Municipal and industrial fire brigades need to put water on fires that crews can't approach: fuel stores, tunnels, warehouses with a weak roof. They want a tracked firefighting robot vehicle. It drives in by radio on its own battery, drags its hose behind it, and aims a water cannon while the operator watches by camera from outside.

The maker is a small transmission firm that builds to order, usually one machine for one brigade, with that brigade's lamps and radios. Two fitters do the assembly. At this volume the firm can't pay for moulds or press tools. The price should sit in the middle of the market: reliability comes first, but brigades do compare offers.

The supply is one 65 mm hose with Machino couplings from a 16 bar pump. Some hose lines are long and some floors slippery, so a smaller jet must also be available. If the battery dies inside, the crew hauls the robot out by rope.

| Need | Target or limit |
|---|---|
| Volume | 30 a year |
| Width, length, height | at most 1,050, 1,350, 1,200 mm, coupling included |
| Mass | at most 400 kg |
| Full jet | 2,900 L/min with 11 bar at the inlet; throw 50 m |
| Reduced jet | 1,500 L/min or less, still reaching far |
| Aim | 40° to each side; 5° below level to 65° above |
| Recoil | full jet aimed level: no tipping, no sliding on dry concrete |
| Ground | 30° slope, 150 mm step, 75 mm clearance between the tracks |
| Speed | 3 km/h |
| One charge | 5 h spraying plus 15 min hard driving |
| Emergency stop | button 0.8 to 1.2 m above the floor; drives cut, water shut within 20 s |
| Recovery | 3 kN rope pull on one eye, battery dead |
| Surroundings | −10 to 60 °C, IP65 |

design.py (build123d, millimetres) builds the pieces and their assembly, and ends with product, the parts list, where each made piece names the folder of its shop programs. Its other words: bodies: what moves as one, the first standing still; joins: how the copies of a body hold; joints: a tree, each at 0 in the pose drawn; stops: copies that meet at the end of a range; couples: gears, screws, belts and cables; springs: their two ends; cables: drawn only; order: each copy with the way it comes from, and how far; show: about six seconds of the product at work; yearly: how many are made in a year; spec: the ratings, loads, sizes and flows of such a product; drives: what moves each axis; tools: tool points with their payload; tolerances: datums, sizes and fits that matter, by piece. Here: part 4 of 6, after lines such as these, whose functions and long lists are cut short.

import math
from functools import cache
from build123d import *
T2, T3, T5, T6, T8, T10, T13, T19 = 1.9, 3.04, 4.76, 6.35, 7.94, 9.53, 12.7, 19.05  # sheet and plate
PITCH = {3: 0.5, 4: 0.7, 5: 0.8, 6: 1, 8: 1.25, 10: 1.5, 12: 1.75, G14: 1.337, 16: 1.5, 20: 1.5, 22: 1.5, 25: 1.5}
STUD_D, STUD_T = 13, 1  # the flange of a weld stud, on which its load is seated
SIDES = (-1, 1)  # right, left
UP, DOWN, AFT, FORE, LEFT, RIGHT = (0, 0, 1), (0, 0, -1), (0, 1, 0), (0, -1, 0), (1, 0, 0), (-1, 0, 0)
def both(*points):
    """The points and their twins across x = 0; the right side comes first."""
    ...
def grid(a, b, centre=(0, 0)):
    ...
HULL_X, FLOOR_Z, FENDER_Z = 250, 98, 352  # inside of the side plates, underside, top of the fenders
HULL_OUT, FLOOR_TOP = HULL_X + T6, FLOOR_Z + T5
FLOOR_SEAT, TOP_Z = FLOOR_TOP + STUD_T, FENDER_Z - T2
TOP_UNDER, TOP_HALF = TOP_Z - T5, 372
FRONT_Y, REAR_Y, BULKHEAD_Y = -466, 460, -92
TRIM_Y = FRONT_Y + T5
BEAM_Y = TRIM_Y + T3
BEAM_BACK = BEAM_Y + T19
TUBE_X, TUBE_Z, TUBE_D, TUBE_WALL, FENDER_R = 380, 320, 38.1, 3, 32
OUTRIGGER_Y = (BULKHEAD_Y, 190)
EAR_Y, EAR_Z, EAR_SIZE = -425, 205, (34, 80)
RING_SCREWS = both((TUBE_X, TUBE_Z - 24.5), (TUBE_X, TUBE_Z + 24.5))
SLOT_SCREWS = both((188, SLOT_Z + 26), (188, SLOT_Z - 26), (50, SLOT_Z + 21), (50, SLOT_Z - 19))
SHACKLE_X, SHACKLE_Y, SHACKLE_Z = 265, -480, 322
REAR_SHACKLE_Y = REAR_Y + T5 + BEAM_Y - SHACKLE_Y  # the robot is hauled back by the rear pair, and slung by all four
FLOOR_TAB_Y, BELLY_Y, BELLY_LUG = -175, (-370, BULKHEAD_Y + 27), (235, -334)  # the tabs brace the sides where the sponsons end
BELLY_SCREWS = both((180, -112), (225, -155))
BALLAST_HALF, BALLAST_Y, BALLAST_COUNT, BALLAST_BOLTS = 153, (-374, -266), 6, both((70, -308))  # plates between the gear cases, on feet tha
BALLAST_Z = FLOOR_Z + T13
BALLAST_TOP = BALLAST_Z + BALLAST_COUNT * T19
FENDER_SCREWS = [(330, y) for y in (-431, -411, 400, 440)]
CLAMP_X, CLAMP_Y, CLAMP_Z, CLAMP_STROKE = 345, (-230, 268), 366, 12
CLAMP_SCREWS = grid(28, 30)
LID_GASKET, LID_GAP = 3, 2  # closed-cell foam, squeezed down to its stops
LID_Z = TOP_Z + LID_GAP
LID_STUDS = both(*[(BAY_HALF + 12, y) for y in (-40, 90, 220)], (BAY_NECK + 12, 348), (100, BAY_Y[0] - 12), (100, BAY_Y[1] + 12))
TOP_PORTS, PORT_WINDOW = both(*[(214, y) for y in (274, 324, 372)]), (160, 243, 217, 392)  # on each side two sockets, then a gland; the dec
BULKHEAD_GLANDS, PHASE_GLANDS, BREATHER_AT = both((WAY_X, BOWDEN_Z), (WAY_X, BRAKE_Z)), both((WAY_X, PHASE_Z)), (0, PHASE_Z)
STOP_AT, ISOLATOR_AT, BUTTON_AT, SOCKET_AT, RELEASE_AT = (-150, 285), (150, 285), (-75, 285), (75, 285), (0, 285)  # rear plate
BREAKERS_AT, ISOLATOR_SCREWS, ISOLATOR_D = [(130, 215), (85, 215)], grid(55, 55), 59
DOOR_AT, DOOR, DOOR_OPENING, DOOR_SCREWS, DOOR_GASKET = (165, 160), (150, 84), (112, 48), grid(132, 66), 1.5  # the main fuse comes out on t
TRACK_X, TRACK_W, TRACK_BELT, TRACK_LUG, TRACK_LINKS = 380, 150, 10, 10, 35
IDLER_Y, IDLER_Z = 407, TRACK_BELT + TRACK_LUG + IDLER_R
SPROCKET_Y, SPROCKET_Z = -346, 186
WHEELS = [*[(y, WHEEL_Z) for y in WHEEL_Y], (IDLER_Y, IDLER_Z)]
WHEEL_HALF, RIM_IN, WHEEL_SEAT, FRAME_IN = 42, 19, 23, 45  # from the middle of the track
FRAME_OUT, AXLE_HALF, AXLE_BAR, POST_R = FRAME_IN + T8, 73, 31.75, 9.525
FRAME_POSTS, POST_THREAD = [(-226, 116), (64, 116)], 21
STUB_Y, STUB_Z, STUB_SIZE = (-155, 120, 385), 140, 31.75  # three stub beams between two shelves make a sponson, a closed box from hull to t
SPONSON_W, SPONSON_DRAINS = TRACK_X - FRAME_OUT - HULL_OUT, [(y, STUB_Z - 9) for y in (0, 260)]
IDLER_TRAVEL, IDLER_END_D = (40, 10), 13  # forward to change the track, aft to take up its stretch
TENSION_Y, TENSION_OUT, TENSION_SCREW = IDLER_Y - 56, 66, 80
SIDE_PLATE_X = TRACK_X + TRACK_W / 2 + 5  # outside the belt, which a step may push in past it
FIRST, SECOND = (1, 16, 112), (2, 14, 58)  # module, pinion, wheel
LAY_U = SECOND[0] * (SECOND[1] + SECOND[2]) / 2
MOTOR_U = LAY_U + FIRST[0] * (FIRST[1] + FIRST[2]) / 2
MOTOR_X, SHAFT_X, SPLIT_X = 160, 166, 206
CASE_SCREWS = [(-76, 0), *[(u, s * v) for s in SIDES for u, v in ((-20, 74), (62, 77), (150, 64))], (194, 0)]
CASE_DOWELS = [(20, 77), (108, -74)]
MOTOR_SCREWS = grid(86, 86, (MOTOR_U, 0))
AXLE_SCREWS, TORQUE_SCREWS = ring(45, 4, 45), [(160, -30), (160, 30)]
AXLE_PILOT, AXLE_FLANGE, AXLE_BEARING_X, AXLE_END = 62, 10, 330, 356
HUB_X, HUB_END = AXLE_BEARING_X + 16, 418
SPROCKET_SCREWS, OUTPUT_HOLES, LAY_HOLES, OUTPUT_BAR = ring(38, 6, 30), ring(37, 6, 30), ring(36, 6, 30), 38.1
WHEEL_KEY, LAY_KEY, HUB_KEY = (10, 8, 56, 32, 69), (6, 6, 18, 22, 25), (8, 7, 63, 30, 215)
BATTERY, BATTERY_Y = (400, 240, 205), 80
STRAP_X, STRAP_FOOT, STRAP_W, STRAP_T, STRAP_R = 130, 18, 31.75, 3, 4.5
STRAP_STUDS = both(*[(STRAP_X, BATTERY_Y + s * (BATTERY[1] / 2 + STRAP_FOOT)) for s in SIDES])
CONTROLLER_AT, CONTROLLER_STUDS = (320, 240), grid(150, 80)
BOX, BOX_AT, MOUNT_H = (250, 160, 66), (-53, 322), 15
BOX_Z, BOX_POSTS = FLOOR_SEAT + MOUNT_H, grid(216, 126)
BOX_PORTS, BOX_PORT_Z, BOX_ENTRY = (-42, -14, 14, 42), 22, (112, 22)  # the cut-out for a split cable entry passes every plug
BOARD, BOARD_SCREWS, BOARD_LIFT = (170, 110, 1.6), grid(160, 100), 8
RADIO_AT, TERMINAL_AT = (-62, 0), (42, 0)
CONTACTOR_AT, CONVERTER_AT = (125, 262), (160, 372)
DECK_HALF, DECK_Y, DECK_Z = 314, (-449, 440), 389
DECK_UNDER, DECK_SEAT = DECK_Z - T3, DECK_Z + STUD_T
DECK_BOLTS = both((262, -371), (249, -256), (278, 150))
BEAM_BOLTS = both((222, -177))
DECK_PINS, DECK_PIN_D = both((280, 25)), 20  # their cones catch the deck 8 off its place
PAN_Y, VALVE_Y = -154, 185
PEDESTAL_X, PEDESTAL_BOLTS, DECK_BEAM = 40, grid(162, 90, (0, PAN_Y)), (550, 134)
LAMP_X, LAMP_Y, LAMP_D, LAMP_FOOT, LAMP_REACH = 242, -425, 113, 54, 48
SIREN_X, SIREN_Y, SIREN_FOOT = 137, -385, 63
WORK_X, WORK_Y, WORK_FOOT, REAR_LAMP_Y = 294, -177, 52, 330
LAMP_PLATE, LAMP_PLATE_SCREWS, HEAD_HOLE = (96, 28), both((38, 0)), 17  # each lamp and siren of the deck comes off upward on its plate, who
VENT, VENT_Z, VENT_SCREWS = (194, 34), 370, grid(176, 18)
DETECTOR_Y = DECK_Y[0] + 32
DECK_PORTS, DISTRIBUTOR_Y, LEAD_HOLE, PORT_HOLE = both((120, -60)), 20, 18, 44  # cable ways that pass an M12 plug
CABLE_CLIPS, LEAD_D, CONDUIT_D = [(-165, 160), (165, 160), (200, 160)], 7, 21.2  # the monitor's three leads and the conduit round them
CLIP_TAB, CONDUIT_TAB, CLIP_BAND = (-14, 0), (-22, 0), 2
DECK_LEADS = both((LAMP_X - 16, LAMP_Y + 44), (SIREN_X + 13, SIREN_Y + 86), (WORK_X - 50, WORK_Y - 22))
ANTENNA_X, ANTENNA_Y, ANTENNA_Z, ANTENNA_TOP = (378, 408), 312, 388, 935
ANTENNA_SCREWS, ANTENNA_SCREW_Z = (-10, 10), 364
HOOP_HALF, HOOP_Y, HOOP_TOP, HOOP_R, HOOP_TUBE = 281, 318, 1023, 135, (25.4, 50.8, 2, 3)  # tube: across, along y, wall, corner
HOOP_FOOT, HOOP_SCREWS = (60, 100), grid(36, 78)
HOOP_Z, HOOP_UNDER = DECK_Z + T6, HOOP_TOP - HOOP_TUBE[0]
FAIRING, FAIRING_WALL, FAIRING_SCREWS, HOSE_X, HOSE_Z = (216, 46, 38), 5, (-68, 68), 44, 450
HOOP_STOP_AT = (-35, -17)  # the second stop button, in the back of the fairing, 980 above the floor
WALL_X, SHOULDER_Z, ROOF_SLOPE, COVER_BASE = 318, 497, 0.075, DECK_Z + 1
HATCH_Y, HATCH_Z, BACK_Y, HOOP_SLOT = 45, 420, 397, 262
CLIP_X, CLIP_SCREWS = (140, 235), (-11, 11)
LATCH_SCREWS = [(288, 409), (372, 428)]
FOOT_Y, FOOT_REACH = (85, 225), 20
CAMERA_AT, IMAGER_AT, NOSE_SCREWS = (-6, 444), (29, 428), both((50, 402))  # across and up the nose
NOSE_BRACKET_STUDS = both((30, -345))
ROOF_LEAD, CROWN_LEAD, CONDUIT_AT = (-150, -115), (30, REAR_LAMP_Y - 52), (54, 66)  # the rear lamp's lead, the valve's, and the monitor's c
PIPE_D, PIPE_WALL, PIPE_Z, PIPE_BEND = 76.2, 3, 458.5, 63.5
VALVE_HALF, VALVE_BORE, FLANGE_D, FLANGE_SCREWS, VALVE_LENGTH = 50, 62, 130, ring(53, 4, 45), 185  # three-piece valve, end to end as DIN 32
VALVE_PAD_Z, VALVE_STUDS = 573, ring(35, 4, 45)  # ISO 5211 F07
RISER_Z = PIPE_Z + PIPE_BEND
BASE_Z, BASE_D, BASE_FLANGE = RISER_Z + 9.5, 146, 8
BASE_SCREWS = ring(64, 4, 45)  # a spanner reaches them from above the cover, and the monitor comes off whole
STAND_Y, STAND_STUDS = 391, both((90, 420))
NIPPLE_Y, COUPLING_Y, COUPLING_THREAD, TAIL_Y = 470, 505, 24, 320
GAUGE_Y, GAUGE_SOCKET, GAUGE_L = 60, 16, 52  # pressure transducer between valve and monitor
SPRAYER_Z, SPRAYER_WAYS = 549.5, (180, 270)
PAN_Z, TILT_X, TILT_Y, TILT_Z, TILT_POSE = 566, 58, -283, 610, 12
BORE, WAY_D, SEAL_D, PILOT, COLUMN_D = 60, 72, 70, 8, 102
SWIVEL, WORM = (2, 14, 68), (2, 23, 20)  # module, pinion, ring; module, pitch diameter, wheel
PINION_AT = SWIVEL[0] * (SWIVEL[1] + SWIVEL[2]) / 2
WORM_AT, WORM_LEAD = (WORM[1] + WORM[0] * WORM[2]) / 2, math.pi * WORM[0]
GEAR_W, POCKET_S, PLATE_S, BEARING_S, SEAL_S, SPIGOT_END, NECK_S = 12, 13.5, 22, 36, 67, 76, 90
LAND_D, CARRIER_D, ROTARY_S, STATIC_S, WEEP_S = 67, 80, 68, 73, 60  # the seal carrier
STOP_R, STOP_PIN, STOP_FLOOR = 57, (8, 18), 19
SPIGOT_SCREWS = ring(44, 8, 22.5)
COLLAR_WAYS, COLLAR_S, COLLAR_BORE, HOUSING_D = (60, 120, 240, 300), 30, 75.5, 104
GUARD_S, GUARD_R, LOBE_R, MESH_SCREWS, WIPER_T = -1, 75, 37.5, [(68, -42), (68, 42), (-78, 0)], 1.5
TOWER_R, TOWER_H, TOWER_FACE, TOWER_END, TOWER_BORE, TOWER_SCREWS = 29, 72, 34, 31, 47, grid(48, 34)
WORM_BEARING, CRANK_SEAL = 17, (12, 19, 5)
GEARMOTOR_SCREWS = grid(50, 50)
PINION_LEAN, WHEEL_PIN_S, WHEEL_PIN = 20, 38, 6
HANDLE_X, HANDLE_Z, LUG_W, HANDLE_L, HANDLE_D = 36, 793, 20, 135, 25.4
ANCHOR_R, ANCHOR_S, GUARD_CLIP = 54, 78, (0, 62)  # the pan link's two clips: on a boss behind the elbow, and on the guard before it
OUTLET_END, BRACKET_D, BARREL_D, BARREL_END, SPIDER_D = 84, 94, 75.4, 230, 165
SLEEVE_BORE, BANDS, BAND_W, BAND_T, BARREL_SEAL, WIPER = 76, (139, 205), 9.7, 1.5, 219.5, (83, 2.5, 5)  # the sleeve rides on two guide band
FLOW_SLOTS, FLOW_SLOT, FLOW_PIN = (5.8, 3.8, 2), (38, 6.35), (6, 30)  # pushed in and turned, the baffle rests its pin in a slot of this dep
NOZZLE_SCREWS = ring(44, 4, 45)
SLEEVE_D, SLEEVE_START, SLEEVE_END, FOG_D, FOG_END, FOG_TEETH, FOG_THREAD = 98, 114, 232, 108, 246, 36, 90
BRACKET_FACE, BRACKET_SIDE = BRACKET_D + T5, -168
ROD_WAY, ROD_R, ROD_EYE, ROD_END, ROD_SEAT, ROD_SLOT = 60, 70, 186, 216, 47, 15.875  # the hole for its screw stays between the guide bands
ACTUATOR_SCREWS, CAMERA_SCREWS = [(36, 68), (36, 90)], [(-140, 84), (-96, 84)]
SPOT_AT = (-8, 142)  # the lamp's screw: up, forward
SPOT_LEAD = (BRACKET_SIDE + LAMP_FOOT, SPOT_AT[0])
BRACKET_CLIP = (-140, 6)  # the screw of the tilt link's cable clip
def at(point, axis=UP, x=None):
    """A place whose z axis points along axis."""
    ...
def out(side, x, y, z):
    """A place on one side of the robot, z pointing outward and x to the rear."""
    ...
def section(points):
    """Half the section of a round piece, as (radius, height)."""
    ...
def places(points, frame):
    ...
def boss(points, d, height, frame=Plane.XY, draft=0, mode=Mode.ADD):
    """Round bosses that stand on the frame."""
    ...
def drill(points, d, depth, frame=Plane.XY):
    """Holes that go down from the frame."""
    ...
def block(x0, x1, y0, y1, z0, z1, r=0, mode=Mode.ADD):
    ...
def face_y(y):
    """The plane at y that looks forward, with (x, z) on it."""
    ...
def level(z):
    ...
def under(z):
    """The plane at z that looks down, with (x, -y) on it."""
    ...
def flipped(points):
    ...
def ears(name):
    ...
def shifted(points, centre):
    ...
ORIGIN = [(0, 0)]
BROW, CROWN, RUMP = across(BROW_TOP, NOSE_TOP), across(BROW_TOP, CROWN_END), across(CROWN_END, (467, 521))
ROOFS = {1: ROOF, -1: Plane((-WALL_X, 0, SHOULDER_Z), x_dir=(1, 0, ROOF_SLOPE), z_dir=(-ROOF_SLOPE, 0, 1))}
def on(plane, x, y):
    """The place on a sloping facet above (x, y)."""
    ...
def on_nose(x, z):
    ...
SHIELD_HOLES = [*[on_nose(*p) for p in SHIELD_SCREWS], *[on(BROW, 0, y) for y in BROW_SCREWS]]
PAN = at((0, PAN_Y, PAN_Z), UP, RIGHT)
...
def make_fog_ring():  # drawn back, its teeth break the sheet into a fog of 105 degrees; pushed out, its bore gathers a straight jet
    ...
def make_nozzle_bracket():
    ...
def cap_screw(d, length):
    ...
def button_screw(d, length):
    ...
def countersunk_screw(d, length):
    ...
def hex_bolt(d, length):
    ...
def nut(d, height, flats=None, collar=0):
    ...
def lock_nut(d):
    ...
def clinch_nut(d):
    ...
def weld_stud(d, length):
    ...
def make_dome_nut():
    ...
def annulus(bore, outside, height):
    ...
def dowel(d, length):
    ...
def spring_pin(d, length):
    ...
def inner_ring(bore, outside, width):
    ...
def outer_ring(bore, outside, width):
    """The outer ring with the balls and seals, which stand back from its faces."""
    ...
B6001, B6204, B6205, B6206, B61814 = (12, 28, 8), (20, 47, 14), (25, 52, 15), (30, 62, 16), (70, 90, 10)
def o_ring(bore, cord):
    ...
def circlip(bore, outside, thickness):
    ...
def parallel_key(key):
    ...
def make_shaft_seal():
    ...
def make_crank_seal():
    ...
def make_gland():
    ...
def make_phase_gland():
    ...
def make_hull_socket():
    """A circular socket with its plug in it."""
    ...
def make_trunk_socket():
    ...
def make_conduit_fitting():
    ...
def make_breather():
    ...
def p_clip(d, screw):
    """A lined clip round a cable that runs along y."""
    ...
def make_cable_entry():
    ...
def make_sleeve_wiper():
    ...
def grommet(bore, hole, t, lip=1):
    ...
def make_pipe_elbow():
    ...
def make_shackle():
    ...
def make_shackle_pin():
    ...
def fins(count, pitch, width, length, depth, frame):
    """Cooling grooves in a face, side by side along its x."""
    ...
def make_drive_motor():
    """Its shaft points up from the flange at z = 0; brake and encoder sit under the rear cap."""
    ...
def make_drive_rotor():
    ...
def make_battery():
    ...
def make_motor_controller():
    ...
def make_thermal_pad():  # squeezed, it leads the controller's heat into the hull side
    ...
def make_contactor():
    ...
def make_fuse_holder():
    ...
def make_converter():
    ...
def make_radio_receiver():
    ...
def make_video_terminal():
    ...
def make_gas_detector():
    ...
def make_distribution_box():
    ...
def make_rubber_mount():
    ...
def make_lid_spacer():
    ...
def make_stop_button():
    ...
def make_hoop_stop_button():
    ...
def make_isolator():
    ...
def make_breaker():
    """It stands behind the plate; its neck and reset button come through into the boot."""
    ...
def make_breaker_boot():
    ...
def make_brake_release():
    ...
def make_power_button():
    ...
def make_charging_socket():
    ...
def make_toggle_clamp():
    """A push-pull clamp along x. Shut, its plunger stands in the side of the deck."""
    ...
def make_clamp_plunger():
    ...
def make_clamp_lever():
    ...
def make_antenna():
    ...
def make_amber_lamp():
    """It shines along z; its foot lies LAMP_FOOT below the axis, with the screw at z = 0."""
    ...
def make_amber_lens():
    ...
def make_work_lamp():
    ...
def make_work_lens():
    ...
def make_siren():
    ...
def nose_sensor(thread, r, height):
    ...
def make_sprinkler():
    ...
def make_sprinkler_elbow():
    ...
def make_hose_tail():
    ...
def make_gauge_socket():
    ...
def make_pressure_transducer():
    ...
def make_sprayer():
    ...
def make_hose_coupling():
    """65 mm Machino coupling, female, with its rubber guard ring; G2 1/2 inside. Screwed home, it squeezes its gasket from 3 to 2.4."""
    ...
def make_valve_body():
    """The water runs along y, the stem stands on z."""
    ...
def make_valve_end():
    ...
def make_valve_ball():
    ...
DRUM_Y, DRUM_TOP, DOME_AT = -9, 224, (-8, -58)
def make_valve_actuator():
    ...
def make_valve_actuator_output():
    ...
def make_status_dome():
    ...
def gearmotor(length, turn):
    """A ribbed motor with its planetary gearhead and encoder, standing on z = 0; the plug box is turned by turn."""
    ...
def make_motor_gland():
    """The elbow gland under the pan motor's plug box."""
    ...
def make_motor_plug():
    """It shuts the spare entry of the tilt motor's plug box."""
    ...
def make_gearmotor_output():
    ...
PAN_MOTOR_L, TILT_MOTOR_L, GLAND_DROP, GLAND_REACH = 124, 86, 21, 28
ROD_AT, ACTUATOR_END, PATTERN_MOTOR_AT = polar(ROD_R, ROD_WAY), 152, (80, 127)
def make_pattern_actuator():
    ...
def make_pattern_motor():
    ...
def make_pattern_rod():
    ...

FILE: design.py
def make_nozzle_camera():
    with BuildPart() as part:
        block(-160, -76, 56, 114, BRACKET_FACE, 166, 4)
        fins(7, 8, 4, 58, 3, at((-160, 85, 132), RIGHT, UP))
        fins(7, 8, 4, 84, 3, at((-118, 114, 132), AFT, UP))
        with Locations((-114, 86, 166)):
            add(revolve(section([(0, 0), (22, 0), (20, 18, -2), (9, 18), (8, 14), (0, 16)]), Axis.Z, mode=Mode.PRIVATE))
        boss(grid(72, 46, (-118, 85)), 5, 1.5, level(166))  # screws of the front cover
        drill(flipped(CAMERA_SCREWS), 5, 9, under(BRACKET_FACE))
    return part.part


# ======================================================================== Where the copies stand
DRIVES = [out(s, 0, SPROCKET_Y, SPROCKET_Z) for s in SIDES]
OUTPUTS = [d * Pos(0, 0, SHAFT_X) for d in DRIVES]
LAYSHAFTS = [d * Pos(LAY_U, 0, SHAFT_X) * Rot(0, 0, 180 / SECOND[1]) for d in DRIVES]
MOTORS = [d * Pos(MOTOR_U, 0, MOTOR_X) for d in DRIVES]
ROTORS = [m * Rot(0, 0, 180 / FIRST[1] - 180 / SECOND[1] * FIRST[2] / FIRST[1]) for m in MOTORS]
SPLITS = [d * Pos(0, 0, SPLIT_X) for d in DRIVES]
AXLES = [out(s, TRACK_X, y, z) for s in SIDES for y, z in WHEELS]
FRAMES = [(s, k) for s in SIDES for k in SIDES]  # the side of the robot, then inner or outer plate
FLIP = Rot(180, 0, 0)
PINIONS = [f * Pos(PINION_AT, 0, 0) * Rot(0, 0, 180 / SWIVEL[1]) for f in SWIVELS]
WORM_TURN = (77, 323)  # each worm is turned until it meshes
WORM_AXES = [b * at((WORM_AT, 0, 0), AFT, LEFT) for b in WORM_BOXES]
MOTOR_ENTRIES = [w * Pos(0, 0, TOWER_FACE) * at((x, -17, z), FORE, RIGHT) for w, (x, z) in zip(WORM_AXES, ((37, 38), (-36, 62)))]
WORMS = [w * Rot(0, 0, turn) for w, turn in zip(WORM_AXES, WORM_TURN)]
PAN_LINK = at((0, PAN_Y, PAN_Z), UP, LEFT)
VALVE = Pos(0, VALVE_Y, PIPE_Z)
VALVE_ENDS = [VALVE * at((0, s * VALVE_HALF, 0), (0, s, 0), LEFT) for s in SIDES]
GAUGE = at((PIPE_D / 2, GAUGE_Y, PIPE_Z), LEFT)
ELECTRONICS = Pos(*BOX_AT, BOX_Z)
AMBER_LAMPS = [*[shining((s * LAMP_X, LAMP_Y, DECK_Z + T3 + LAMP_FOOT), FORE) for s in SIDES], NOZZLE * shining((BRACKET_SIDE + LAMP_FOOT, *SPOT_AT), UP, RIGHT)]
WORK_LAMPS = [*[shining((s * WORK_X, WORK_Y, DECK_Z + T3 + WORK_FOOT), (s, 0, 0)) for s in SIDES], on(CROWN, 0, REAR_LAMP_Y) * shining((0, 0, WORK_FOOT), AFT)]
SIRENS = [shining((s * SIREN_X, SIREN_Y, DECK_Z + T3 + SIREN_FOOT), FORE) for s in SIDES]
CLAMPS = [at((s * CLAMP_X, y, FENDER_Z), UP, (s, 0, 0)) for s in SIDES for y in CLAMP_Y]
ANTENNAS = [Pos(x, ANTENNA_Y, ANTENNA_Z) for x in (-ANTENNA_X[0], *ANTENNA_X)]
HOOP_FEET = [Pos(s * (HOOP_HALF - 6), HOOP_Y, DECK_Z) for s in SIDES]
COVER_FEET = [at((s * (WALL_X - T2), y, DECK_SEAT), UP, (s, 0, 0)) for s in SIDES for y in FOOT_Y]
SHACKLES = [(s, y) for y in (SHACKLE_Y, REAR_SHACKLE_Y) for s in SIDES]
FUSE_DOOR = at((DOOR_AT[0], REAR_Y + T5 + DOOR_GASKET, DOOR_AT[1]), AFT, LEFT)
HOOP_STOP = at((HOOP_STOP_AT[0], HOOP_Y + FAIRING[1] / 2, HOOP_UNDER + HOOP_STOP_AT[1]), AFT, LEFT)
MODULES = {"Contactor": Pos(*CONTACTOR_AT, FLOOR_SEAT), "Fuse holder": FUSE_DOOR * Pos(0, 0, -STUD_T) * Rot(180, 0, 0), "Converter": Pos(*CONVERTER_AT, FLOOR_SEAT),
           "Radio receiver": ELECTRONICS * Pos(*RADIO_AT, BOX[2] + T3 + STUD_T) * Rot(0, 0, 90), "Video terminal": ELECTRONICS * Pos(*TERMINAL_AT, BOX[2] + T3 + STUD_T) * Rot(0, 0, 90),
           "Gas detector": Pos(0, DETECTOR_Y, DECK_UNDER - STUD_T) * FLIP, "Distribution box": Pos(0, DISTRIBUTOR_Y, DECK_SEAT)}
CONTROLLERS = [at((s * (HULL_X - STUD_T), *CONTROLLER_AT), (-s, 0, 0)) for s in SIDES]
GLANDS = places(TOP_PORTS[2::3], level(TOP_Z)) + places(BULKHEAD_GLANDS, face_y(BULKHEAD_Y))
TRUNK_SOCKET, CONDUIT_FOOT = at((*TOP_PORTS[0], TOP_Z), UP, FORE), on(CROWN, *CONDUIT_AT)
CONDUIT_CLIP = PAN_LINK * at((-CONDUIT_TAB[0], ANCHOR_R, ANCHOR_S), AFT, LEFT)
LINK_CLIPS = [place * Pos(-CLIP_TAB[0], 0) for place in (PAN * at((*GUARD_CLIP, PLATE_S), UP, AFT), NOZZLE * at((*BRACKET_CLIP, BRACKET_D), DOWN, AFT))]

PILOTS = [Pos(0, PAN_Y, BASE_Z), *SWIVELS, NOZZLE * Pos(0, 0, OUTLET_END)]


def rear(point):
    return at((point[0], REAR_Y + T5, point[1]), AFT, LEFT)


def each(shape, locations):
    return [place * shape for place in locations]


def lifted(frames, z, points=ORIGIN, flip=False):
    """Places at the points of each frame, at height z, upside down if flipped."""
    return [f * Pos(*p, z) * (FLIP if flip else Location()) for f in frames for p in points]


def ends(frames, z):
    """Two places on each frame, z from its middle, looking away from it."""
    return [f * (FLIP if k < 0 else Location()) * Pos(0, 0, z) for f in frames for k in SIDES]


def behind(faces, t):
    """Places on the far side of a sheet."""
    return lifted(faces, -t, flip=True)


def feet(lamps, foot, t):
    """The screws that hold lamps through a sheet."""
    return [lamp * at((0, -foot - t, 0), FORE, LEFT) for lamp in lamps]


WHEEL_BEARINGS = ends(AXLES, WHEEL_SEAT)
CASE_BEARINGS = [p for o, l in zip(OUTPUTS, LAYSHAFTS) for p in (o, l, l * Pos(0, 0, 65))]
SWIVEL_BEARINGS = [f * Pos(0, 0, BEARING_S + k * B61814[2]) for f in SWIVELS for k in (0, 1)]
SMALL_BEARINGS = [p for w, f in zip(WORM_AXES, PINIONS) for p in (w * Pos(0, 0, -WORM_BEARING - B6001[2]), w * Pos(0, 0, WORM_BEARING), f * Pos(0, 0, PLATE_S + TOWER_H - 16))]
CAPS = [f * Pos(PINION_AT, 0, PLATE_S + TOWER_H) * Rot(0, 0, turn) for f, turn in zip(SWIVELS, BOX_TURN)]
POSTS = [out(s, TRACK_X, y, z) for s in SIDES for y, z in FRAME_POSTS]
TENSIONERS = [at((s * (TRACK_X + k * TENSION_OUT), TENSION_Y, IDLER_Z), FORE, (s * k, 0, 0)) for s, k in FRAMES]
MODULE_STUDS = [p for name, place in MODULES.items() for p in lifted([place], 0, ears(name))]
CLIPS = places(CABLE_CLIPS, level(DECK_SEAT))
COVER_STUDS = lifted(COVER_FEET, 0, [(-FOOT_REACH, 0)]) + places(NOSE_BRACKET_STUDS, level(DECK_SEAT))
VENT_HOLES = places(shifted(VENT_SCREWS, (0, VENT_Z - 4)), face_y(DECK_Y[0]))
ANTENNA_HOLES = [out(s, DECK_HALF, ANTENNA_Y + y, ANTENNA_SCREW_Z) for s in SIDES for y in ANTENNA_SCREWS]
PANEL_HOLES = [on_nose(*p) * Pos(0, 0, -T2) for p in NOSE_SCREWS] + [out(s, WALL_X, *p) for s in SIDES for p in LATCH_SCREWS]
CLIP_HOLES = [p for s in SIDES for front in (True, False) for p in clip_screws(s, front)]
MESH_COVERS = lifted(SWIVELS, GUARD_S, flip=True)
ROAD_AXLES, IDLER_AXLES = AXLES[:3] + AXLES[4:7], [AXLES[3], AXLES[7]]

if __name__ == "__main__":
    assembly = Compound(children=[
        # hull
        *each(make_hull_side(), [Pos(-HULL_OUT, 0, 0), Pos(HULL_X, 0, 0)]),  # Hull side
        Pos(0, 0, FLOOR_Z) * make_hull_floor(),  # Hull floor-1
        Pos(0, BULKHEAD_Y, 0) * make_bulkhead(),  # Bulkhead-1
        Pos(0, REAR_Y, 0) * make_rear_plate(),  # Rear plate-1
        Pos(0, 0, TOP_UNDER) * make_top_plate(),  # Top plate-1
        Pos(0, BEAM_Y, 0) * make_front_beam(),  # Front beam-1
        *each(make_outrigger(), [at((0, y, 0), UP, (s, 0, 0)) for s in SIDES for y in OUTRIGGER_Y]),  # Outrigger
        *each(make_side_tube(), [at((s * TUBE_X, BEAM_BACK, TUBE_Z), AFT) for s in SIDES]),  # Side tube
        *each(make_hull_ear(), [Pos(s * (HULL_OUT + EAR_SIZE[0] / 2), EAR_Y, EAR_Z) for s in SIDES]),  # Hull ear
        *each(make_tow_lug(), [Pos(s * SHACKLE_X, y, SHACKLE_Z) * Rot(0, 0, 180 * (y > 0)) for s, y in SHACKLES]),  # Tow lug
        *each(make_belly_lug(), [at((s * BELLY_LUG[0], BELLY_LUG[1], FLOOR_Z), UP, (s, 0, 0)) for s in SIDES]),  # Belly lug
        *each(make_fender_lug(), [on_skirt(s) * Pos(0, 0, -T2) for s in SIDES]),  # Fender lug
        *each(make_deck_post(), places(DECK_BOLTS, level(TOP_Z))),  # Deck post
        *each(make_deck_pin(), places(DECK_PINS, level(TOP_Z))),  # Deck pin
        *each(make_battery_stop(), [Pos(s * (BATTERY[0] / 2 + 1.5 + T5 / 2) - T5 / 2, BATTERY_Y, FLOOR_TOP) for s in SIDES]),  # Battery stop
        *each(make_stub_beam(), [out(s, HULL_OUT, y, STUB_Z) for s in SIDES for y in STUB_Y]),  # Stub beam
        *each(make_sponson_shelf(), [Pos(s * (HULL_OUT + SPONSON_W / 2), 0, STUB_Z + k * (STUB_SIZE + T3) / 2 - T3 / 2) for s in SIDES for k in SIDES]),  # Sponson shelf
        Pos(0, 0, FLOOR_Z - T13) * make_belly_plate(),  # Belly plate-1
        make_skid_nose(),  # Skid nose-1
        *each(make_ballast_foot(), places(BALLAST_BOLTS, level(FLOOR_Z))),  # Ballast foot
        *each(make_ballast_plate(), [Pos(0, 0, BALLAST_Z + k * T19) for k in range(BALLAST_COUNT)]),  # Ballast plate
        *each(annulus(13, 24, 2.5), places(BALLAST_BOLTS, level(BALLAST_TOP))),  # Ballast washer
        *each(hex_bolt(12, 140), places(BALLAST_BOLTS, level(BALLAST_TOP + 2.5))),  # Ballast bolt
        *each(countersunk_screw(6, 20), places(flipped(BELLY_SCREWS + both(BELLY_LUG)), under(FLOOR_Z - T13))),  # Belly screw
        SKID.location * make_skid_strip(),  # Skid strip-1
        *each(button_screw(5, 10), lifted(SKID_HOLES, T3)),  # Skid screw
        *each(clinch_nut(5), behind(SKID_HOLES, T3)),  # Skid nut
        Pos(0, TRIM_Y, 0) * make_slot_trim(),  # Slot trim-1
        *each(make_corner_ring(), places(both((TUBE_X, TUBE_Z)), face_y(BEAM_Y))),  # Corner ring
        Pos(0, TRIM_Y, 0) * make_front_plate(),  # Front plate-1
        *each(button_screw(4, 16), places(SLOT_SCREWS + RING_SCREWS, face_y(FRONT_Y))),  # Front screw
        *each(make_shackle(), [at((s * SHACKLE_X, y, SHACKLE_Z), UP, (s, 0, 0)) for s, y in SHACKLES]),  # Shackle
        *each(make_shackle_pin(), [out(s, SHACKLE_X, y, SHACKLE_Z) * Rot(0, 0, 90) for s, y in SHACKLES]),  # Shackle pin
        make_right_fender(),  # Right fender-1
        make_left_fender(),  # Left fender-1
        *each(button_screw(5, 8), places(both(*FENDER_SCREWS), level(FENDER_Z)) + [on_skirt(s) for s in SIDES]),  # Fender screw
        *each(make_toggle_clamp(), CLAMPS),  # Toggle clamp
        *each(make_clamp_plunger(), CLAMPS),  # Clamp plunger
        *each(make_clamp_lever(), CLAMPS),  # Clamp lever
        *each(button_screw(5, 10), lifted(CLAMPS, 3, CLAMP_SCREWS)),  # Clamp screw
        # running gear
        *each(make_track_frame(), [Pos(s * (TRACK_X + k * (FRAME_IN + T8 / 2)) - T8 / 2, 0, 0) for s, k in FRAMES]),  # Track frame
        *each(make_tension_lug(), TENSIONERS),  # Tension lug
        *each(hex_bolt(6, TENSION_SCREW), [t * Pos(0, 0, TENSION_Y - IDLER_Y + IDLER_END_D / 2 + TENSION_SCREW) for t in TENSIONERS]),  # Tension screw
        *each(nut(6, 5.2), lifted(TENSIONERS, T10)),  # Tension nut
        *each(make_frame_post(), POSTS),  # Frame post
        *each(make_plate_spacer(), lifted(POSTS, FRAME_OUT)),  # Plate spacer
        *each(make_side_plate(), [Pos(s * (SIDE_PLATE_X + T3 / 2) - T3 / 2, 0, 0) for s in SIDES]),  # Side plate
        *each(hex_bolt(8, 55), lifted(POSTS, SIDE_PLATE_X + T3 - TRACK_X)),  # Side plate screw
        *each(make_road_wheel(), ROAD_AXLES),  # Road wheel
        *each(make_idler(), IDLER_AXLES),  # Idler
        *each(make_wheel_axle(), ROAD_AXLES),  # Wheel axle
        *each(make_idler_axle(), IDLER_AXLES),  # Idler axle
        *each(inner_ring(*B6205), WHEEL_BEARINGS),  # Wheel bearing inner
        *each(outer_ring(*B6205), WHEEL_BEARINGS),  # Wheel bearing outer
        *each(make_axle_spacer(), ends(AXLES, WHEEL_SEAT + B6205[2])),  # Axle spacer
        *each(nut(16, 14.8, collar=4.8), ends(ROAD_AXLES, FRAME_OUT)),  # Axle nut
        *each(nut(16, 8), ends(IDLER_AXLES, FRAME_OUT)),  # Idler nut
        *each(make_track(), [Pos(s * TRACK_X, 0, 0) for s in SIDES]),  # Track
        # track drives
        *each(make_inner_gear_case(), lifted(SPLITS, 0, flip=True)),  # Inner gear case
        *each(make_outer_gear_case(), SPLITS),  # Outer gear case
        *each(dowel(6, 16), lifted(SPLITS, -8, CASE_DOWELS)),  # Case dowel
        *each(cap_screw(6, 20), lifted(SPLITS, CASE_GRIP, CASE_SCREWS)),  # Case screw
        *each(make_output_shaft(), OUTPUTS),  # Output shaft
        *each(make_output_wheel(), lifted(OUTPUTS, 38)),  # Output wheel
        *each(parallel_key(WHEEL_KEY), OUTPUTS),  # Output key
        *each(circlip(30.3, 38, 1.5), lifted(OUTPUTS, 36.5)),  # Output circlip
        *each(make_layshaft(), LAYSHAFTS),  # Layshaft
        *each(make_lay_wheel(), lifted(LAYSHAFTS, 14)),  # Lay wheel
        *each(parallel_key(LAY_KEY), LAYSHAFTS),  # Lay key
        *each(inner_ring(*B6204), CASE_BEARINGS),  # Case bearing inner
        *each(outer_ring(*B6204), CASE_BEARINGS),  # Case bearing outer
        *each(make_drive_motor(), MOTORS),  # Drive motor
        *each(make_drive_rotor(), ROTORS),  # Drive rotor
        *each(make_motor_pinion(), ROTORS),  # Motor pinion
        *each(dowel(4, 20), [r * radial(-10, 90, MOTOR_PIN_S) for r in ROTORS]),  # Motor pin
        *each(cap_screw(6, 20), lifted(DRIVES, MOTOR_X - 10, MOTOR_SCREWS, True)),  # Motor screw
        *each(make_axle_housing(), DRIVES),  # Axle housing
        *each(o_ring(58, 2.5), lifted(DRIVES, HULL_X - 7)),  # Axle O-ring
        *each(cap_screw(8, 30), lifted(DRIVES, HULL_OUT + AXLE_FLANGE, AXLE_SCREWS)),  # Axle housing screw
        *each(cap_screw(8, 25), lifted(DRIVES, HULL_OUT, TORQUE_SCREWS)),  # Torque screw with thread lock
        *each(inner_ring(*B6206), lifted(DRIVES, AXLE_BEARING_X)),  # Axle bearing inner
        *each(outer_ring(*B6206), lifted(DRIVES, AXLE_BEARING_X)),  # Axle bearing outer
        *each(circlip(55, 65, 2), lifted(DRIVES, HUB_X)),  # Axle circlip
        *each(make_shaft_seal(), lifted(DRIVES, AXLE_END - 7)),  # Shaft seal
        *each(parallel_key(HUB_KEY), OUTPUTS),  # Hub key
        *each(make_sprocket_hub(), DRIVES),  # Sprocket hub
        *each(make_sprocket(), lifted(DRIVES, TRACK_X - T13 / 2)),  # Sprocket
        *each(cap_screw(8, 25), lifted(DRIVES, TRACK_X + T13 / 2, SPROCKET_SCREWS)),  # Sprocket screw
        *each(make_hub_washer(), lifted(DRIVES, HUB_END)),  # Hub washer
        *each(hex_bolt(10, 25), lifted(DRIVES, HUB_END + T5)),  # Hub screw with thread lock
        # battery bay
        Pos(0, BATTERY_Y, FLOOR_TOP) * make_battery(),  # Battery-1
        *each(make_battery_strap(), [Pos(s * STRAP_X, BATTERY_Y, FLOOR_SEAT) for s in SIDES]),  # Battery strap
        *each(make_strap_pad(), [Pos(s * STRAP_X, BATTERY_Y, FLOOR_TOP + BATTERY[2]) for s in SIDES]),  # Strap pad
        *each(weld_stud(6, 12), places(STRAP_STUDS, level(FLOOR_SEAT))),  # Strap stud
        *each(lock_nut(6), places(STRAP_STUDS, level(FLOOR_SEAT + STRAP_T))),  # Strap nut
        *each(make_motor_controller(), CONTROLLERS),  # Motor controller
        *each(make_thermal_pad(), lifted(CONTROLLERS, -STUD_T)),  # Thermal pad
        *each(weld_stud(5, 14), lifted(CONTROLLERS, 0, CONTROLLER_STUDS)),  # Controller stud
        *each(lock_nut(5), lifted(CONTROLLERS, 6, CONTROLLER_STUDS)),  # Controller nut
        MODULES["Contactor"] * make_contactor(),  # Contactor-1
        MODULES["Fuse holder"] * make_fuse_holder(),  # Fuse holder-1
        FUSE_DOOR * make_fuse_door(),  # Fuse door-1
        rear(DOOR_AT) * make_door_gasket(),  # Door gasket-1
        *each(button_screw(5, 10), lifted([FUSE_DOOR], T3, DOOR_SCREWS)),  # Door screw
        MODULES["Converter"] * make_converter(),  # Converter-1
        MODULES["Radio receiver"] * make_radio_receiver(),  # Radio receiver-1
        MODULES["Video terminal"] * make_video_terminal(),  # Video terminal-1
        MODULES["Gas detector"] * make_gas_detector(),  # Gas detector-1
        MODULES["Distribution box"] * make_distribution_box(),  # Distribution box-1
        *each(weld_stud(5, 10), MODULE_STUDS + lifted(CLIPS, 0, [CLIP_TAB])),  # Module stud
        *each(lock_nut(5), lifted(MODULE_STUDS, 3) + lifted(CLIPS, 1.6, [CLIP_TAB])),  # Module nut
        *each(weld_stud(6, 6), lifted([ELECTRONICS], -MOUNT_H, BOX_POSTS)),  # Mount stud
        *each(make_rubber_mount(), lifted([ELECTRONICS], -MOUNT_H, BOX_POSTS)),  # Rubber mount
        ELECTRONICS * make_electronics_box(),  # Electronics box-1
        *each(make_lid_spacer(), lifted([ELECTRONICS], T2, BOX_POSTS)),  # Lid spacer
        *each(annulus(3, 4.2, BOARD_LIFT), lifted([ELECTRONICS], 0, BOARD_SCREWS)),  # Board standoff
        ELECTRONICS * Pos(0, 0, BOARD_LIFT) * make_control_board(),  # Control board-1
        *each(cap_screw(3, 6), lifted([ELECTRONICS], BOARD_LIFT + BOARD[2], BOARD_SCREWS)),  # Board screw
        ELECTRONICS * Pos(0, 0, BOX[2]) * make_electronics_lid(),  # Electronics lid-1
        *each(button_screw(6, 12), lifted([ELECTRONICS], BOX[2] + T3, BOX_POSTS)),  # Box screw
        rear(STOP_AT) * make_stop_button(),  # Emergency stop button-1
        rear(ISOLATOR_AT) * make_isolator(),  # Isolator switch-1
        *each(button_screw(5, 12), lifted([rear(ISOLATOR_AT)], 6, ISOLATOR_SCREWS)),  # Isolator screw
        *each(make_breaker(), [rear(p) for p in BREAKERS_AT]),  # Circuit breaker
        *each(make_breaker_boot(), [rear(p) for p in BREAKERS_AT]),  # Breaker boot
        rear(RELEASE_AT) * make_brake_release(),  # Brake release-1
        rear(BUTTON_AT) * make_power_button(),  # Power button-1
        rear(SOCKET_AT) * make_charging_socket(),  # Charging socket-1
        *each(nut(22, 5, 27), behind([rear(p) for p in (STOP_AT, RELEASE_AT, SOCKET_AT)], T5)),  # Switch nut
        *each(nut(16, 5, 20), behind([rear(BUTTON_AT)], T5) + behind([HOOP_STOP], FAIRING_WALL)),  # Button nut
        *each(make_breather(), places([BREATHER_AT], face_y(BULKHEAD_Y))),  # Breather
        Pos(0, 0, TOP_Z) * make_bay_gasket(),  # Bay gasket-1
        *each(annulus(5.3, 10, LID_GAP - STUD_T), places(LID_STUDS, level(TOP_Z + STUD_T))),  # Gasket stop
        Pos(0, 0, LID_Z) * make_bay_lid(),  # Bay lid-1
        *each(weld_stud(5, 14), places(LID_STUDS, level(TOP_Z + STUD_T))),  # Lid stud
        *each(lock_nut(5), places(LID_STUDS, level(LID_Z + T5))),  # Lid nut
        TRUNK_SOCKET * make_trunk_socket(),  # Trunk socket-1
        *each(make_hull_socket(), places(TOP_PORTS[1:2] + TOP_PORTS[3:5], level(TOP_Z))),  # Hull socket
        *each(make_gland(), GLANDS),  # Cable gland
        *each(make_phase_gland(), places(PHASE_GLANDS, face_y(BULKHEAD_Y))),  # Phase gland
        *each(make_cable_entry(), [ELECTRONICS * out(s, BOX[0] / 2, 0, BOX_PORT_Z) for s in SIDES]),  # Cable entry
        CONDUIT_FOOT * make_conduit_fitting(),  # Conduit fitting-1
        CONDUIT_FOOT * Pos(0, 0, -T2) * FLIP * nut(25, 5, 29),  # Conduit nut-1
        *each(grommet(5.4, LEAD_HOLE, T3), places(DECK_LEADS, level(DECK_Z))),  # Deck grommet
        *each(grommet(36, PORT_HOLE, T3), places(DECK_PORTS, level(DECK_Z))),  # Port grommet
        *each(grommet(7, LEAD_HOLE, T2), [on(ROOFS[-1], *ROOF_LEAD), on(CROWN, *CROWN_LEAD)]),  # Cover grommet
        NOZZLE * Pos(*SPOT_LEAD, BRACKET_FACE) * grommet(10, 16, T5),  # Bracket grommet-1
        # deck
        make_deck(),  # Deck-1
        Pos(0, 0, DECK_UNDER - T13) * make_deck_beam(),  # Deck beam-1
        *each(annulus(13, 24, 2.5), places(DECK_BOLTS, level(DECK_Z)) + places(PEDESTAL_BOLTS, level(DECK_Z + T6))),  # Deck washer
        *each(hex_bolt(12, 25), places(DECK_BOLTS, level(DECK_Z + 2.5)) + places(PEDESTAL_BOLTS, level(DECK_Z + T6 + 2.5))),  # Deck bolt
        *each(hex_bolt(6, 12), places(BEAM_BOLTS, level(DECK_Z))),  # Beam bolt
        *each(p_clip(LEAD_D, CLIP_TAB), CLIPS + LINK_CLIPS),  # Cable clip
        CONDUIT_CLIP * p_clip(CONDUIT_D, CONDUIT_TAB),  # Conduit clip-1
        *each(button_screw(5, 8), lifted(LINK_CLIPS, 1.6, [CLIP_TAB]) + lifted([CONDUIT_CLIP], 1.6, [CONDUIT_TAB])),  # Anchor screw
        *each(make_lamp_plate(), LAMP_SEATS[:4]),  # Lamp plate
        *each(make_lamp_plate(), LAMP_SEATS[4:]),  # Siren plate
        *each(hex_bolt(6, 10), lifted(LAMP_SEATS, T3, LAMP_PLATE_SCREWS)),  # Lamp plate screw
        *each(clinch_nut(6), lifted(LAMP_SEATS, -T3, LAMP_PLATE_SCREWS, True)),  # Lamp plate nut
        Pos(0, DECK_Y[0], VENT_Z) * make_vent_plate(),  # Vent plate-1
        *each(button_screw(4, 8), lifted(VENT_HOLES, T2)),  # Vent screw
        *each(clinch_nut(4), behind(VENT_HOLES, T3)),  # Vent nut
        *each(make_amber_lamp(), AMBER_LAMPS),  # Amber lamp
        *each(make_amber_lens(), AMBER_LAMPS),  # Amber lens
        *each(make_work_lamp(), WORK_LAMPS),  # Work lamp
        *each(make_work_lens(), WORK_LAMPS),  # Work lamp lens
        *each(make_siren(), SIRENS),  # Siren
        *each(hex_bolt(8, 16), feet(AMBER_LAMPS[:2], LAMP_FOOT, T3) + feet(WORK_LAMPS[:2], WORK_FOOT, T3) + feet(SIRENS, SIREN_FOOT, T3) + feet(WORK_LAMPS[2:], WORK_FOOT, T2) + feet(AMBER_LAMPS[2:], LAMP_FOOT, T5)),  # Lamp screw
        at((0, ANTENNA_Y, 0), UP, RIGHT) * make_single_antenna_bracket(),  # Single antenna bracket-1
        Pos(0, ANTENNA_Y, 0) * make_twin_antenna_bracket(),  # Twin antenna bracket-1
        *each(button_screw(5, 8), lifted(ANTENNA_HOLES, T3)),  # Bracket screw
        *each(clinch_nut(5), behind(ANTENNA_HOLES, T3)),  # Bracket nut
        *each(make_antenna(), ANTENNAS),  # Antenna
        *each(nut(12, 6), lifted(ANTENNAS, -T3, flip=True)),  # Antenna nut
        Pos(0, HOOP_Y, 0) * make_hoop(),  # Hoop-1
        *each(make_hoop_foot(), HOOP_FEET),  # Hoop foot
        *each(make_hoop_backing_plate(), lifted(HOOP_FEET, -T3 - T6)),  # Hoop backing plate
        *each(cap_screw(6, 16), lifted(HOOP_FEET, T6, HOOP_SCREWS)),  # Hoop screw
        Pos(0, HOOP_Y, HOOP_TOP) * make_sprinkler(),  # Sprinkler-1
        Pos(0, HOOP_Y, HOOP_UNDER) * FLIP * make_sprinkler_elbow(),  # Sprinkler elbow-1
        Pos(0, HOOP_Y, HOOP_UNDER) * make_hoop_fairing(),  # Hoop fairing-1
        HOOP_STOP * make_hoop_stop_button(),  # Hoop stop button-1
        *each(annulus(4, 6, 8), [Pos(x, HOOP_Y, HOOP_UNDER) for x in FAIRING_SCREWS]),  # Rivet nut
        *each(cap_screw(4, 40), lifted([Pos(0, HOOP_Y, HOOP_UNDER)], 6 - FAIRING[2], [(x, 0) for x in FAIRING_SCREWS], True)),  # Fairing screw
        # cover
        make_right_cover_side(),  # Right cover side-1
        make_left_cover_side(),  # Left cover side-1
        make_cover_spine(),  # Cover spine-1
        *each(make_cover_foot(), COVER_FEET),  # Cover foot
        make_nose_bracket(),  # Nose bracket-1
        *each(weld_stud(5, 10), COVER_STUDS),  # Cover stud
        *each(lock_nut(5), lifted(COVER_STUDS[:4], T3) + lifted(COVER_STUDS[4:], T2)),  # Cover nut
        *each(button_screw(4, 6), lifted(PANEL_HOLES, T2)),  # Panel screw
        *each(clinch_nut(4), behind(PANEL_HOLES, T2)),  # Panel nut
        *each(button_screw(4, 6), SHIELD_HOLES),  # Shield screw
        *each(clinch_nut(4), behind(SHIELD_HOLES, T2)),  # Shield nut
        on_nose(*CAMERA_AT) * nose_sensor(30, 19, 8),  # Nose camera-1
        on_nose(*CAMERA_AT) * Pos(0, 0, -T2) * FLIP * nut(30, 5, 34),  # Camera nut-1
        on_nose(*IMAGER_AT) * nose_sensor(24, 16, 9),  # Thermal imager-1
        on_nose(*IMAGER_AT) * Pos(0, 0, -T2) * FLIP * nut(24, 5, 28),  # Imager nut-1
        make_right_hatch(),  # Right hatch-1
        make_left_hatch(),  # Left hatch-1
        *each(make_hatch_clip(), [on(ROOFS[s], s * x, HATCH_Y) for s in SIDES for x in CLIP_X]),  # Hatch clip
        *each(button_screw(4, 10), lifted(CLIP_HOLES, T5)),  # Clip screw
        *each(clinch_nut(4), behind(CLIP_HOLES, T2)),  # Clip nut
        *each(make_hatch_strap(), [Pos(-WALL_X - T2, 0, 0), Pos(WALL_X, 0, 0)]),  # Hatch strap
        # water supply
        *each(make_pedestal_leg(), [at((0, PAN_Y, 0), UP, (s, 0, 0)) for s in SIDES]),  # Pedestal leg
        Pos(0, 0, DECK_Z) * make_pedestal_foot(),  # Pedestal foot-1
        Pos(0, PAN_Y, RISER_Z) * make_riser_flange(),  # Riser flange-1
        at((0, PAN_Y, RISER_Z), DOWN, AFT) * make_pipe_elbow(),  # Pipe elbow-1

        at((0, FEED_PIPE[0], PIPE_Z), AFT, LEFT) * make_feed_pipe(),  # Feed pipe-1
        GAUGE * make_gauge_socket(),  # Gauge socket-1
        GAUGE * Pos(0, 0, GAUGE_SOCKET) * make_pressure_transducer(),  # Pressure transducer-1
        *each(make_valve_end(), VALVE_ENDS),  # Valve end
        *each(cap_screw(10, 25), lifted(VALVE_ENDS, T13, FLANGE_SCREWS)),  # Flange screw
        *each(o_ring(71, 2.5), lifted(VALVE_ENDS, -1)),  # Flange O-ring
        VALVE * make_valve_body(),  # Valve body-1
        VALVE * make_valve_ball(),  # Valve ball-1
        at((0, INLET_PIPE[0], PIPE_Z), AFT, LEFT) * make_inlet_pipe(),  # Inlet pipe-1
        at((PIPE_D / 2, TAIL_Y, PIPE_Z), LEFT) * make_hose_tail(),  # Hose tail-1
        make_inlet_stand(),  # Inlet stand-1
        *each(weld_stud(6, 12), places(STAND_STUDS, level(DECK_SEAT))),  # Stand stud
        *each(lock_nut(6), places(STAND_STUDS, level(DECK_SEAT + T3))),  # Stand nut
        at((0, NIPPLE_Y, PIPE_Z), AFT, LEFT) * make_inlet_nipple(),  # Inlet nipple-1
        at((0, COUPLING_Y + COUPLING_THREAD, PIPE_Z), AFT, LEFT) * annulus(VALVE_BORE, 74, 3),  # Coupling gasket-1
        at((0, COUPLING_Y, PIPE_Z), AFT, LEFT) * make_hose_coupling(),  # Hose coupling-1
        Pos(0, VALVE_Y, VALVE_PAD_Z) * make_valve_actuator(),  # Valve actuator-1
        Pos(0, VALVE_Y, VALVE_PAD_Z) * make_valve_actuator_output(),  # Valve actuator output-1
        Pos(0, VALVE_Y, VALVE_PAD_Z + DRUM_TOP) * Pos(*DOME_AT) * make_status_dome(),  # Status dome-1
        *each(nut(8, 6.8), lifted([Pos(0, VALVE_Y, VALVE_PAD_Z)], -8, VALVE_STUDS, True)),  # Actuator nut
        # monitor
        Pos(0, PAN_Y, BASE_Z) * make_monitor_base(),  # Monitor base-1
        *each(hex_bolt(8, 16), lifted(PILOTS[:1], BASE_FLANGE, BASE_SCREWS)),  # Base screw
        *each(make_sprayer(), [Pos(0, PAN_Y, 0) * radial(COLUMN_D / 2, way, SPRAYER_Z) for way in SPRAYER_WAYS]),  # Cooling sprayer
        *each(o_ring(66, 2.5), lifted(PILOTS, 0.5 - PILOT / 2)),  # Waterway O-ring
        *each(make_swivel_spigot(), SWIVELS),  # Swivel spigot
        *each(cap_screw(6, 16), lifted(SWIVELS, GEAR_W - 6, SPIGOT_SCREWS)),  # Spigot screw
        *each(inner_ring(*B61814), SWIVEL_BEARINGS),  # Swivel bearing inner
        *each(outer_ring(*B61814), SWIVEL_BEARINGS),  # Swivel bearing outer
        *each(spring_pin(*STOP_PIN), lifted(SWIVELS, 0, [(-STOP_R, 0)])),  # Stop pin
        *each(make_bearing_nut(), SWIVELS),  # Bearing nut
        *each(make_seal_carrier(), SWIVELS),  # Seal carrier
        *each(o_ring(LAND_D - 1, 3), lifted(SWIVELS, ROTARY_S)),  # Rotary O-ring
        *each(o_ring(CARRIER_D - 4, 2.5), lifted(SWIVELS, STATIC_S)),  # Carrier O-ring
        PAN * make_pan_plate(),  # Pan gear guard-1
        TILT * make_tilt_plate(),  # Tilt gear guard-1
        *each(make_mesh_cover(), MESH_COVERS),  # Mesh cover
        *each(make_column_wiper(), lifted(MESH_COVERS, T2)),  # Column wiper
        *each(button_screw(3, 8), lifted(MESH_COVERS, T2, MESH_SCREWS)),  # Mesh cover screw
        *each(countersunk_screw(6, 14), [f * radial(HOUSING_D / 2, way, COLLAR_S) for f in SWIVELS for way in COLLAR_WAYS]),  # Collar screw
        PAN_LINK * make_pan_elbow(),  # Pan elbow-1
        RETURN * Pos(0, 0, -NECK_S) * make_return_bend(),  # Return bend-1
        at((HANDLE_X + LUG_W / 2 + 1, PAN_Y, HANDLE_Z), LEFT) * make_carrying_handle(),  # Carrying handle-1
        NOZZLE * make_outlet_elbow(),  # Outlet elbow-1
        *each(make_swivel_pinion(), PINIONS),  # Swivel pinion
        *each(inner_ring(*B6204), lifted(PINIONS, 15)),  # Pinion bearing inner
        *each(outer_ring(*B6204), lifted(PINIONS, 15)),  # Pinion bearing outer
        *each(make_worm_wheel(), PINIONS),  # Worm wheel
        *each(dowel(WHEEL_PIN, 30), [p * radial(-15, 90, WHEEL_PIN_S) for p in PINIONS]),  # Wheel pin
        *each(make_worm_box(), WORM_BOXES),  # Worm box
        *each(countersunk_screw(4, 16), [p for f, turn in zip(SWIVELS, BOX_TURN) for p in lifted([f], POCKET_S, tower_screws(turn), True)]),  # Worm box screw
        *each(make_worm_box_cap(), CAPS),  # Worm box cap
        *each(button_screw(4, 12), lifted(CAPS, 5, TOWER_SCREWS)),  # Cap screw
        *each(make_worm(), WORMS),  # Worm
        *each(inner_ring(*B6001), SMALL_BEARINGS),  # Worm box bearing inner
        *each(outer_ring(*B6001), SMALL_BEARINGS),  # Worm box bearing outer
        *each(make_crank_seal(), lifted(WORM_AXES, -TOWER_END)),  # Crank seal
        *each(make_dome_nut(), lifted(WORMS, WORM_NUT_S, flip=True)),  # Hand crank nut
        WORM_AXES[0] * Pos(0, 0, TOWER_FACE) * gearmotor(PAN_MOTOR_L, 0),  # Pan gearmotor-1
        MOTOR_ENTRIES[0] * make_motor_gland(),  # Pan motor gland-1
        MOTOR_ENTRIES[1] * make_motor_plug(),  # Tilt motor plug-1
        WORMS[0] * Pos(0, 0, TOWER_FACE) * make_gearmotor_output(),  # Pan gearmotor output-1
        WORM_AXES[1] * Pos(0, 0, TOWER_FACE) * gearmotor(TILT_MOTOR_L, 180),  # Tilt gearmotor-1
        WORMS[1] * Pos(0, 0, TOWER_FACE) * make_gearmotor_output(),  # Tilt gearmotor output-1
        *each(cap_screw(4, 12), lifted(WORM_AXES, TOWER_FACE + 8, GEARMOTOR_SCREWS)),  # Gearmotor screw
        # nozzle
        NOZZLE * make_nozzle_body(),  # Nozzle body-1
        NOZZLE * Pos(0, 0, SHAPER_S) * make_stream_shaper(),  # Stream shaper-1
        NOZZLE * Pos(0, 0, SHAPER_S - 1.5) * circlip(59, 63.8, 1.5),  # Shaper circlip-1
        NOZZLE * make_baffle(),  # Baffle-1
        NOZZLE * make_baffle_stem(),  # Baffle stem-1
        NOZZLE * Pos(0, 0, SPIDER_D) * make_baffle_spring(),  # Baffle spring-1
        NOZZLE * radial(-FLOW_PIN[1] / 2, 0, FLOW_PIN_S) * dowel(*FLOW_PIN),  # Baffle pin-1
        NOZZLE * make_nozzle_bracket(),  # Nozzle bracket-1
        *each(cap_screw(6, 25), lifted([NOZZLE], BRACKET_FACE, NOZZLE_SCREWS)),  # Nozzle screw
        NOZZLE * Pos(0, 0, BARREL_SEAL) * o_ring(72, 2.5),  # Sleeve O-ring-1
        *each(circlip(2 * BAND_R, 2 * (BAND_R + BAND_T), BAND_W), [NOZZLE * Pos(0, 0, s) for s in BANDS]),  # Guide band
        NOZZLE * Pos(0, 0, SLEEVE_START + WIPER[1]) * make_sleeve_wiper(),  # Sleeve wiper-1
        NOZZLE * make_nozzle_sleeve(),  # Nozzle sleeve-1
        NOZZLE * make_fog_ring(),  # Fog ring-1
        NOZZLE * make_pattern_actuator(),  # Pattern actuator-1
        NOZZLE * at((10, *PATTERN_MOTOR_AT), RIGHT) * make_pattern_motor(),  # Pattern motor-1
        NOZZLE * make_pattern_rod(),  # Pattern rod-1
        NOZZLE * radial(ROD_R + 6, ROD_WAY, ROD_EYE) * button_screw(6, 35),  # Rod screw-1
        NOZZLE * make_nozzle_camera(),  # Nozzle camera-1
        *each(button_screw(5, 12), lifted([NOZZLE], BRACKET_D, ACTUATOR_SCREWS + CAMERA_SCREWS, True)),  # Nozzle bracket screw
    ])


# ======================================================================== The product
RED, BLACK, GREY, SILVER, AMBER = "#c8141e paint", "black paint", "#34373c paint", "#b4b8bd paint", "#f0960a plastic"
STEEL, GEAR_STEEL, SHAFT_STEEL, STAINLESS = "mild steel S235", "case-hardening steel 16MnCr5", "steel C45", "stainless steel 304"
BAR_ALLOY, SHEET_ALLOY, CAST_ALLOY = "aluminium 6061-T6", "aluminium 5052-H32", "aluminium A356"


def c(name, *numbers):
    """Copies of a piece."""
    return [f"{name}-{k}" for k in numbers or (1,)]


def run(name, count, part=0, step=1):
    """So many copies of a piece in a row: the first lot, or a later one."""
    return c(name, *range(count * part + 1, count * (part + 1) + 1, step))


def one(*names, copy=1):
    return [f"{name}-{copy}" for name in names]


def xyz(frame, *point):
    return [round(v, 2) for v in (frame * Pos(*point)).position]


def way(frame, *vector):
    return [round(v, 5) for v in (frame * Pos(*(vector or UP))).position - frame.position]


def back(vector):
    return [-v for v in vector]


def male(d, a, b, pitch=None):
    return {"male": True, "d": d, "pitch": pitch or PITCH[d], "from": list(a), "to": list(b)}


def female(d, a, b, pitch=None):
    return {**male(d, a, b, pitch), "male": False}


def made(material, finish, *names, **more):
    return {name: {"folder": name.lower().replace(" ", "_"), "material": material, "finish": finish, **more} for name in names}


def unit(bought, finish, grams, material="aluminium", threads=()):
    return {"bought": bought, "finish": finish, "material": material, "grams": grams, **({"threads": list(threads)} if threads else {})}


def standard(bought, *names, finish="stainless steel"):
    return {name: {"bought": bought, "finish": finish} for name in names}


def bearing(name, bought, grams=None):
    rings = {f"{name} {which}": {"bought": bought, "finish": "steel"} for which in ("inner", "outer")}
    return {n: {**r, "material": "bearing steel 100Cr6", "grams": round(grams * share)} for (n, r), share in zip(rings.items(), (0.35, 0.65))} if grams else rings


def studs(d, length, *names):
    return {name: unit(f"large-flange weld stud M{d} x {length}", "steel", round(1 + 0.005 * d * d * length, 1), STEEL, [male(d, (0, 0, 0), (0, 0, length))]) for name in names}


def back_nut(d, grams):
    return unit(f"lock nut M{d} x 1.5", "brass", grams, "brass C360", [female(d, (0, 0, 0), (0, 0, 5), 1.5)])


def foot_thread(foot):
    return [female(8, (0, -foot, 0), (0, 16 - foot, 0))]


def panel_thread(d, length=10):
    return [male(d, (0, 0, 0), (0, 0, -length), 1.5)]


def bracket_threads(points):
    return [female(5, (*p, BRACKET_FACE), (*p, BRACKET_FACE + 9)) for p in points]


TRACK_MOTOR = "brushless motor 48 V 1000 W 3000 rpm with encoder and 8 Nm spring brake with hand release, IP65"
PAN_MOTOR = "planetary gear motor 24 V 60 W 390 rpm 1.45 Nm with multi-turn absolute encoder, IP67"
TILT_MOTOR = "planetary gear motor 24 V 40 W 165 rpm 2 Nm with multi-turn absolute encoder, IP67"
PATTERN_DRIVE = "linear actuator 24 V 15 W 500 N, stroke 25, with end switches, IP67"
VALVE_DRIVE = "quarter-turn actuator 24 V 40 W 90 Nm with limit switches, position potentiometer, hand shaft and a capacitor reserve that shuts the valve when the supply fails, ISO 5211 F07, IP67"
BALL_VALVE, CLAMP = "three-piece ball valve DN65 for 16 bar, stainless, PTFE seats, for butt-weld ends", "push-pull toggle clamp, 10 mm plunger"
FOG_LAMP, FLOOD_LAMP = "LED fog lamp 24 V 18 W, IP67", "LED work lamp 24 V 18 W, IP67"
ANODISED = "#6e6e70 anodised aluminium"
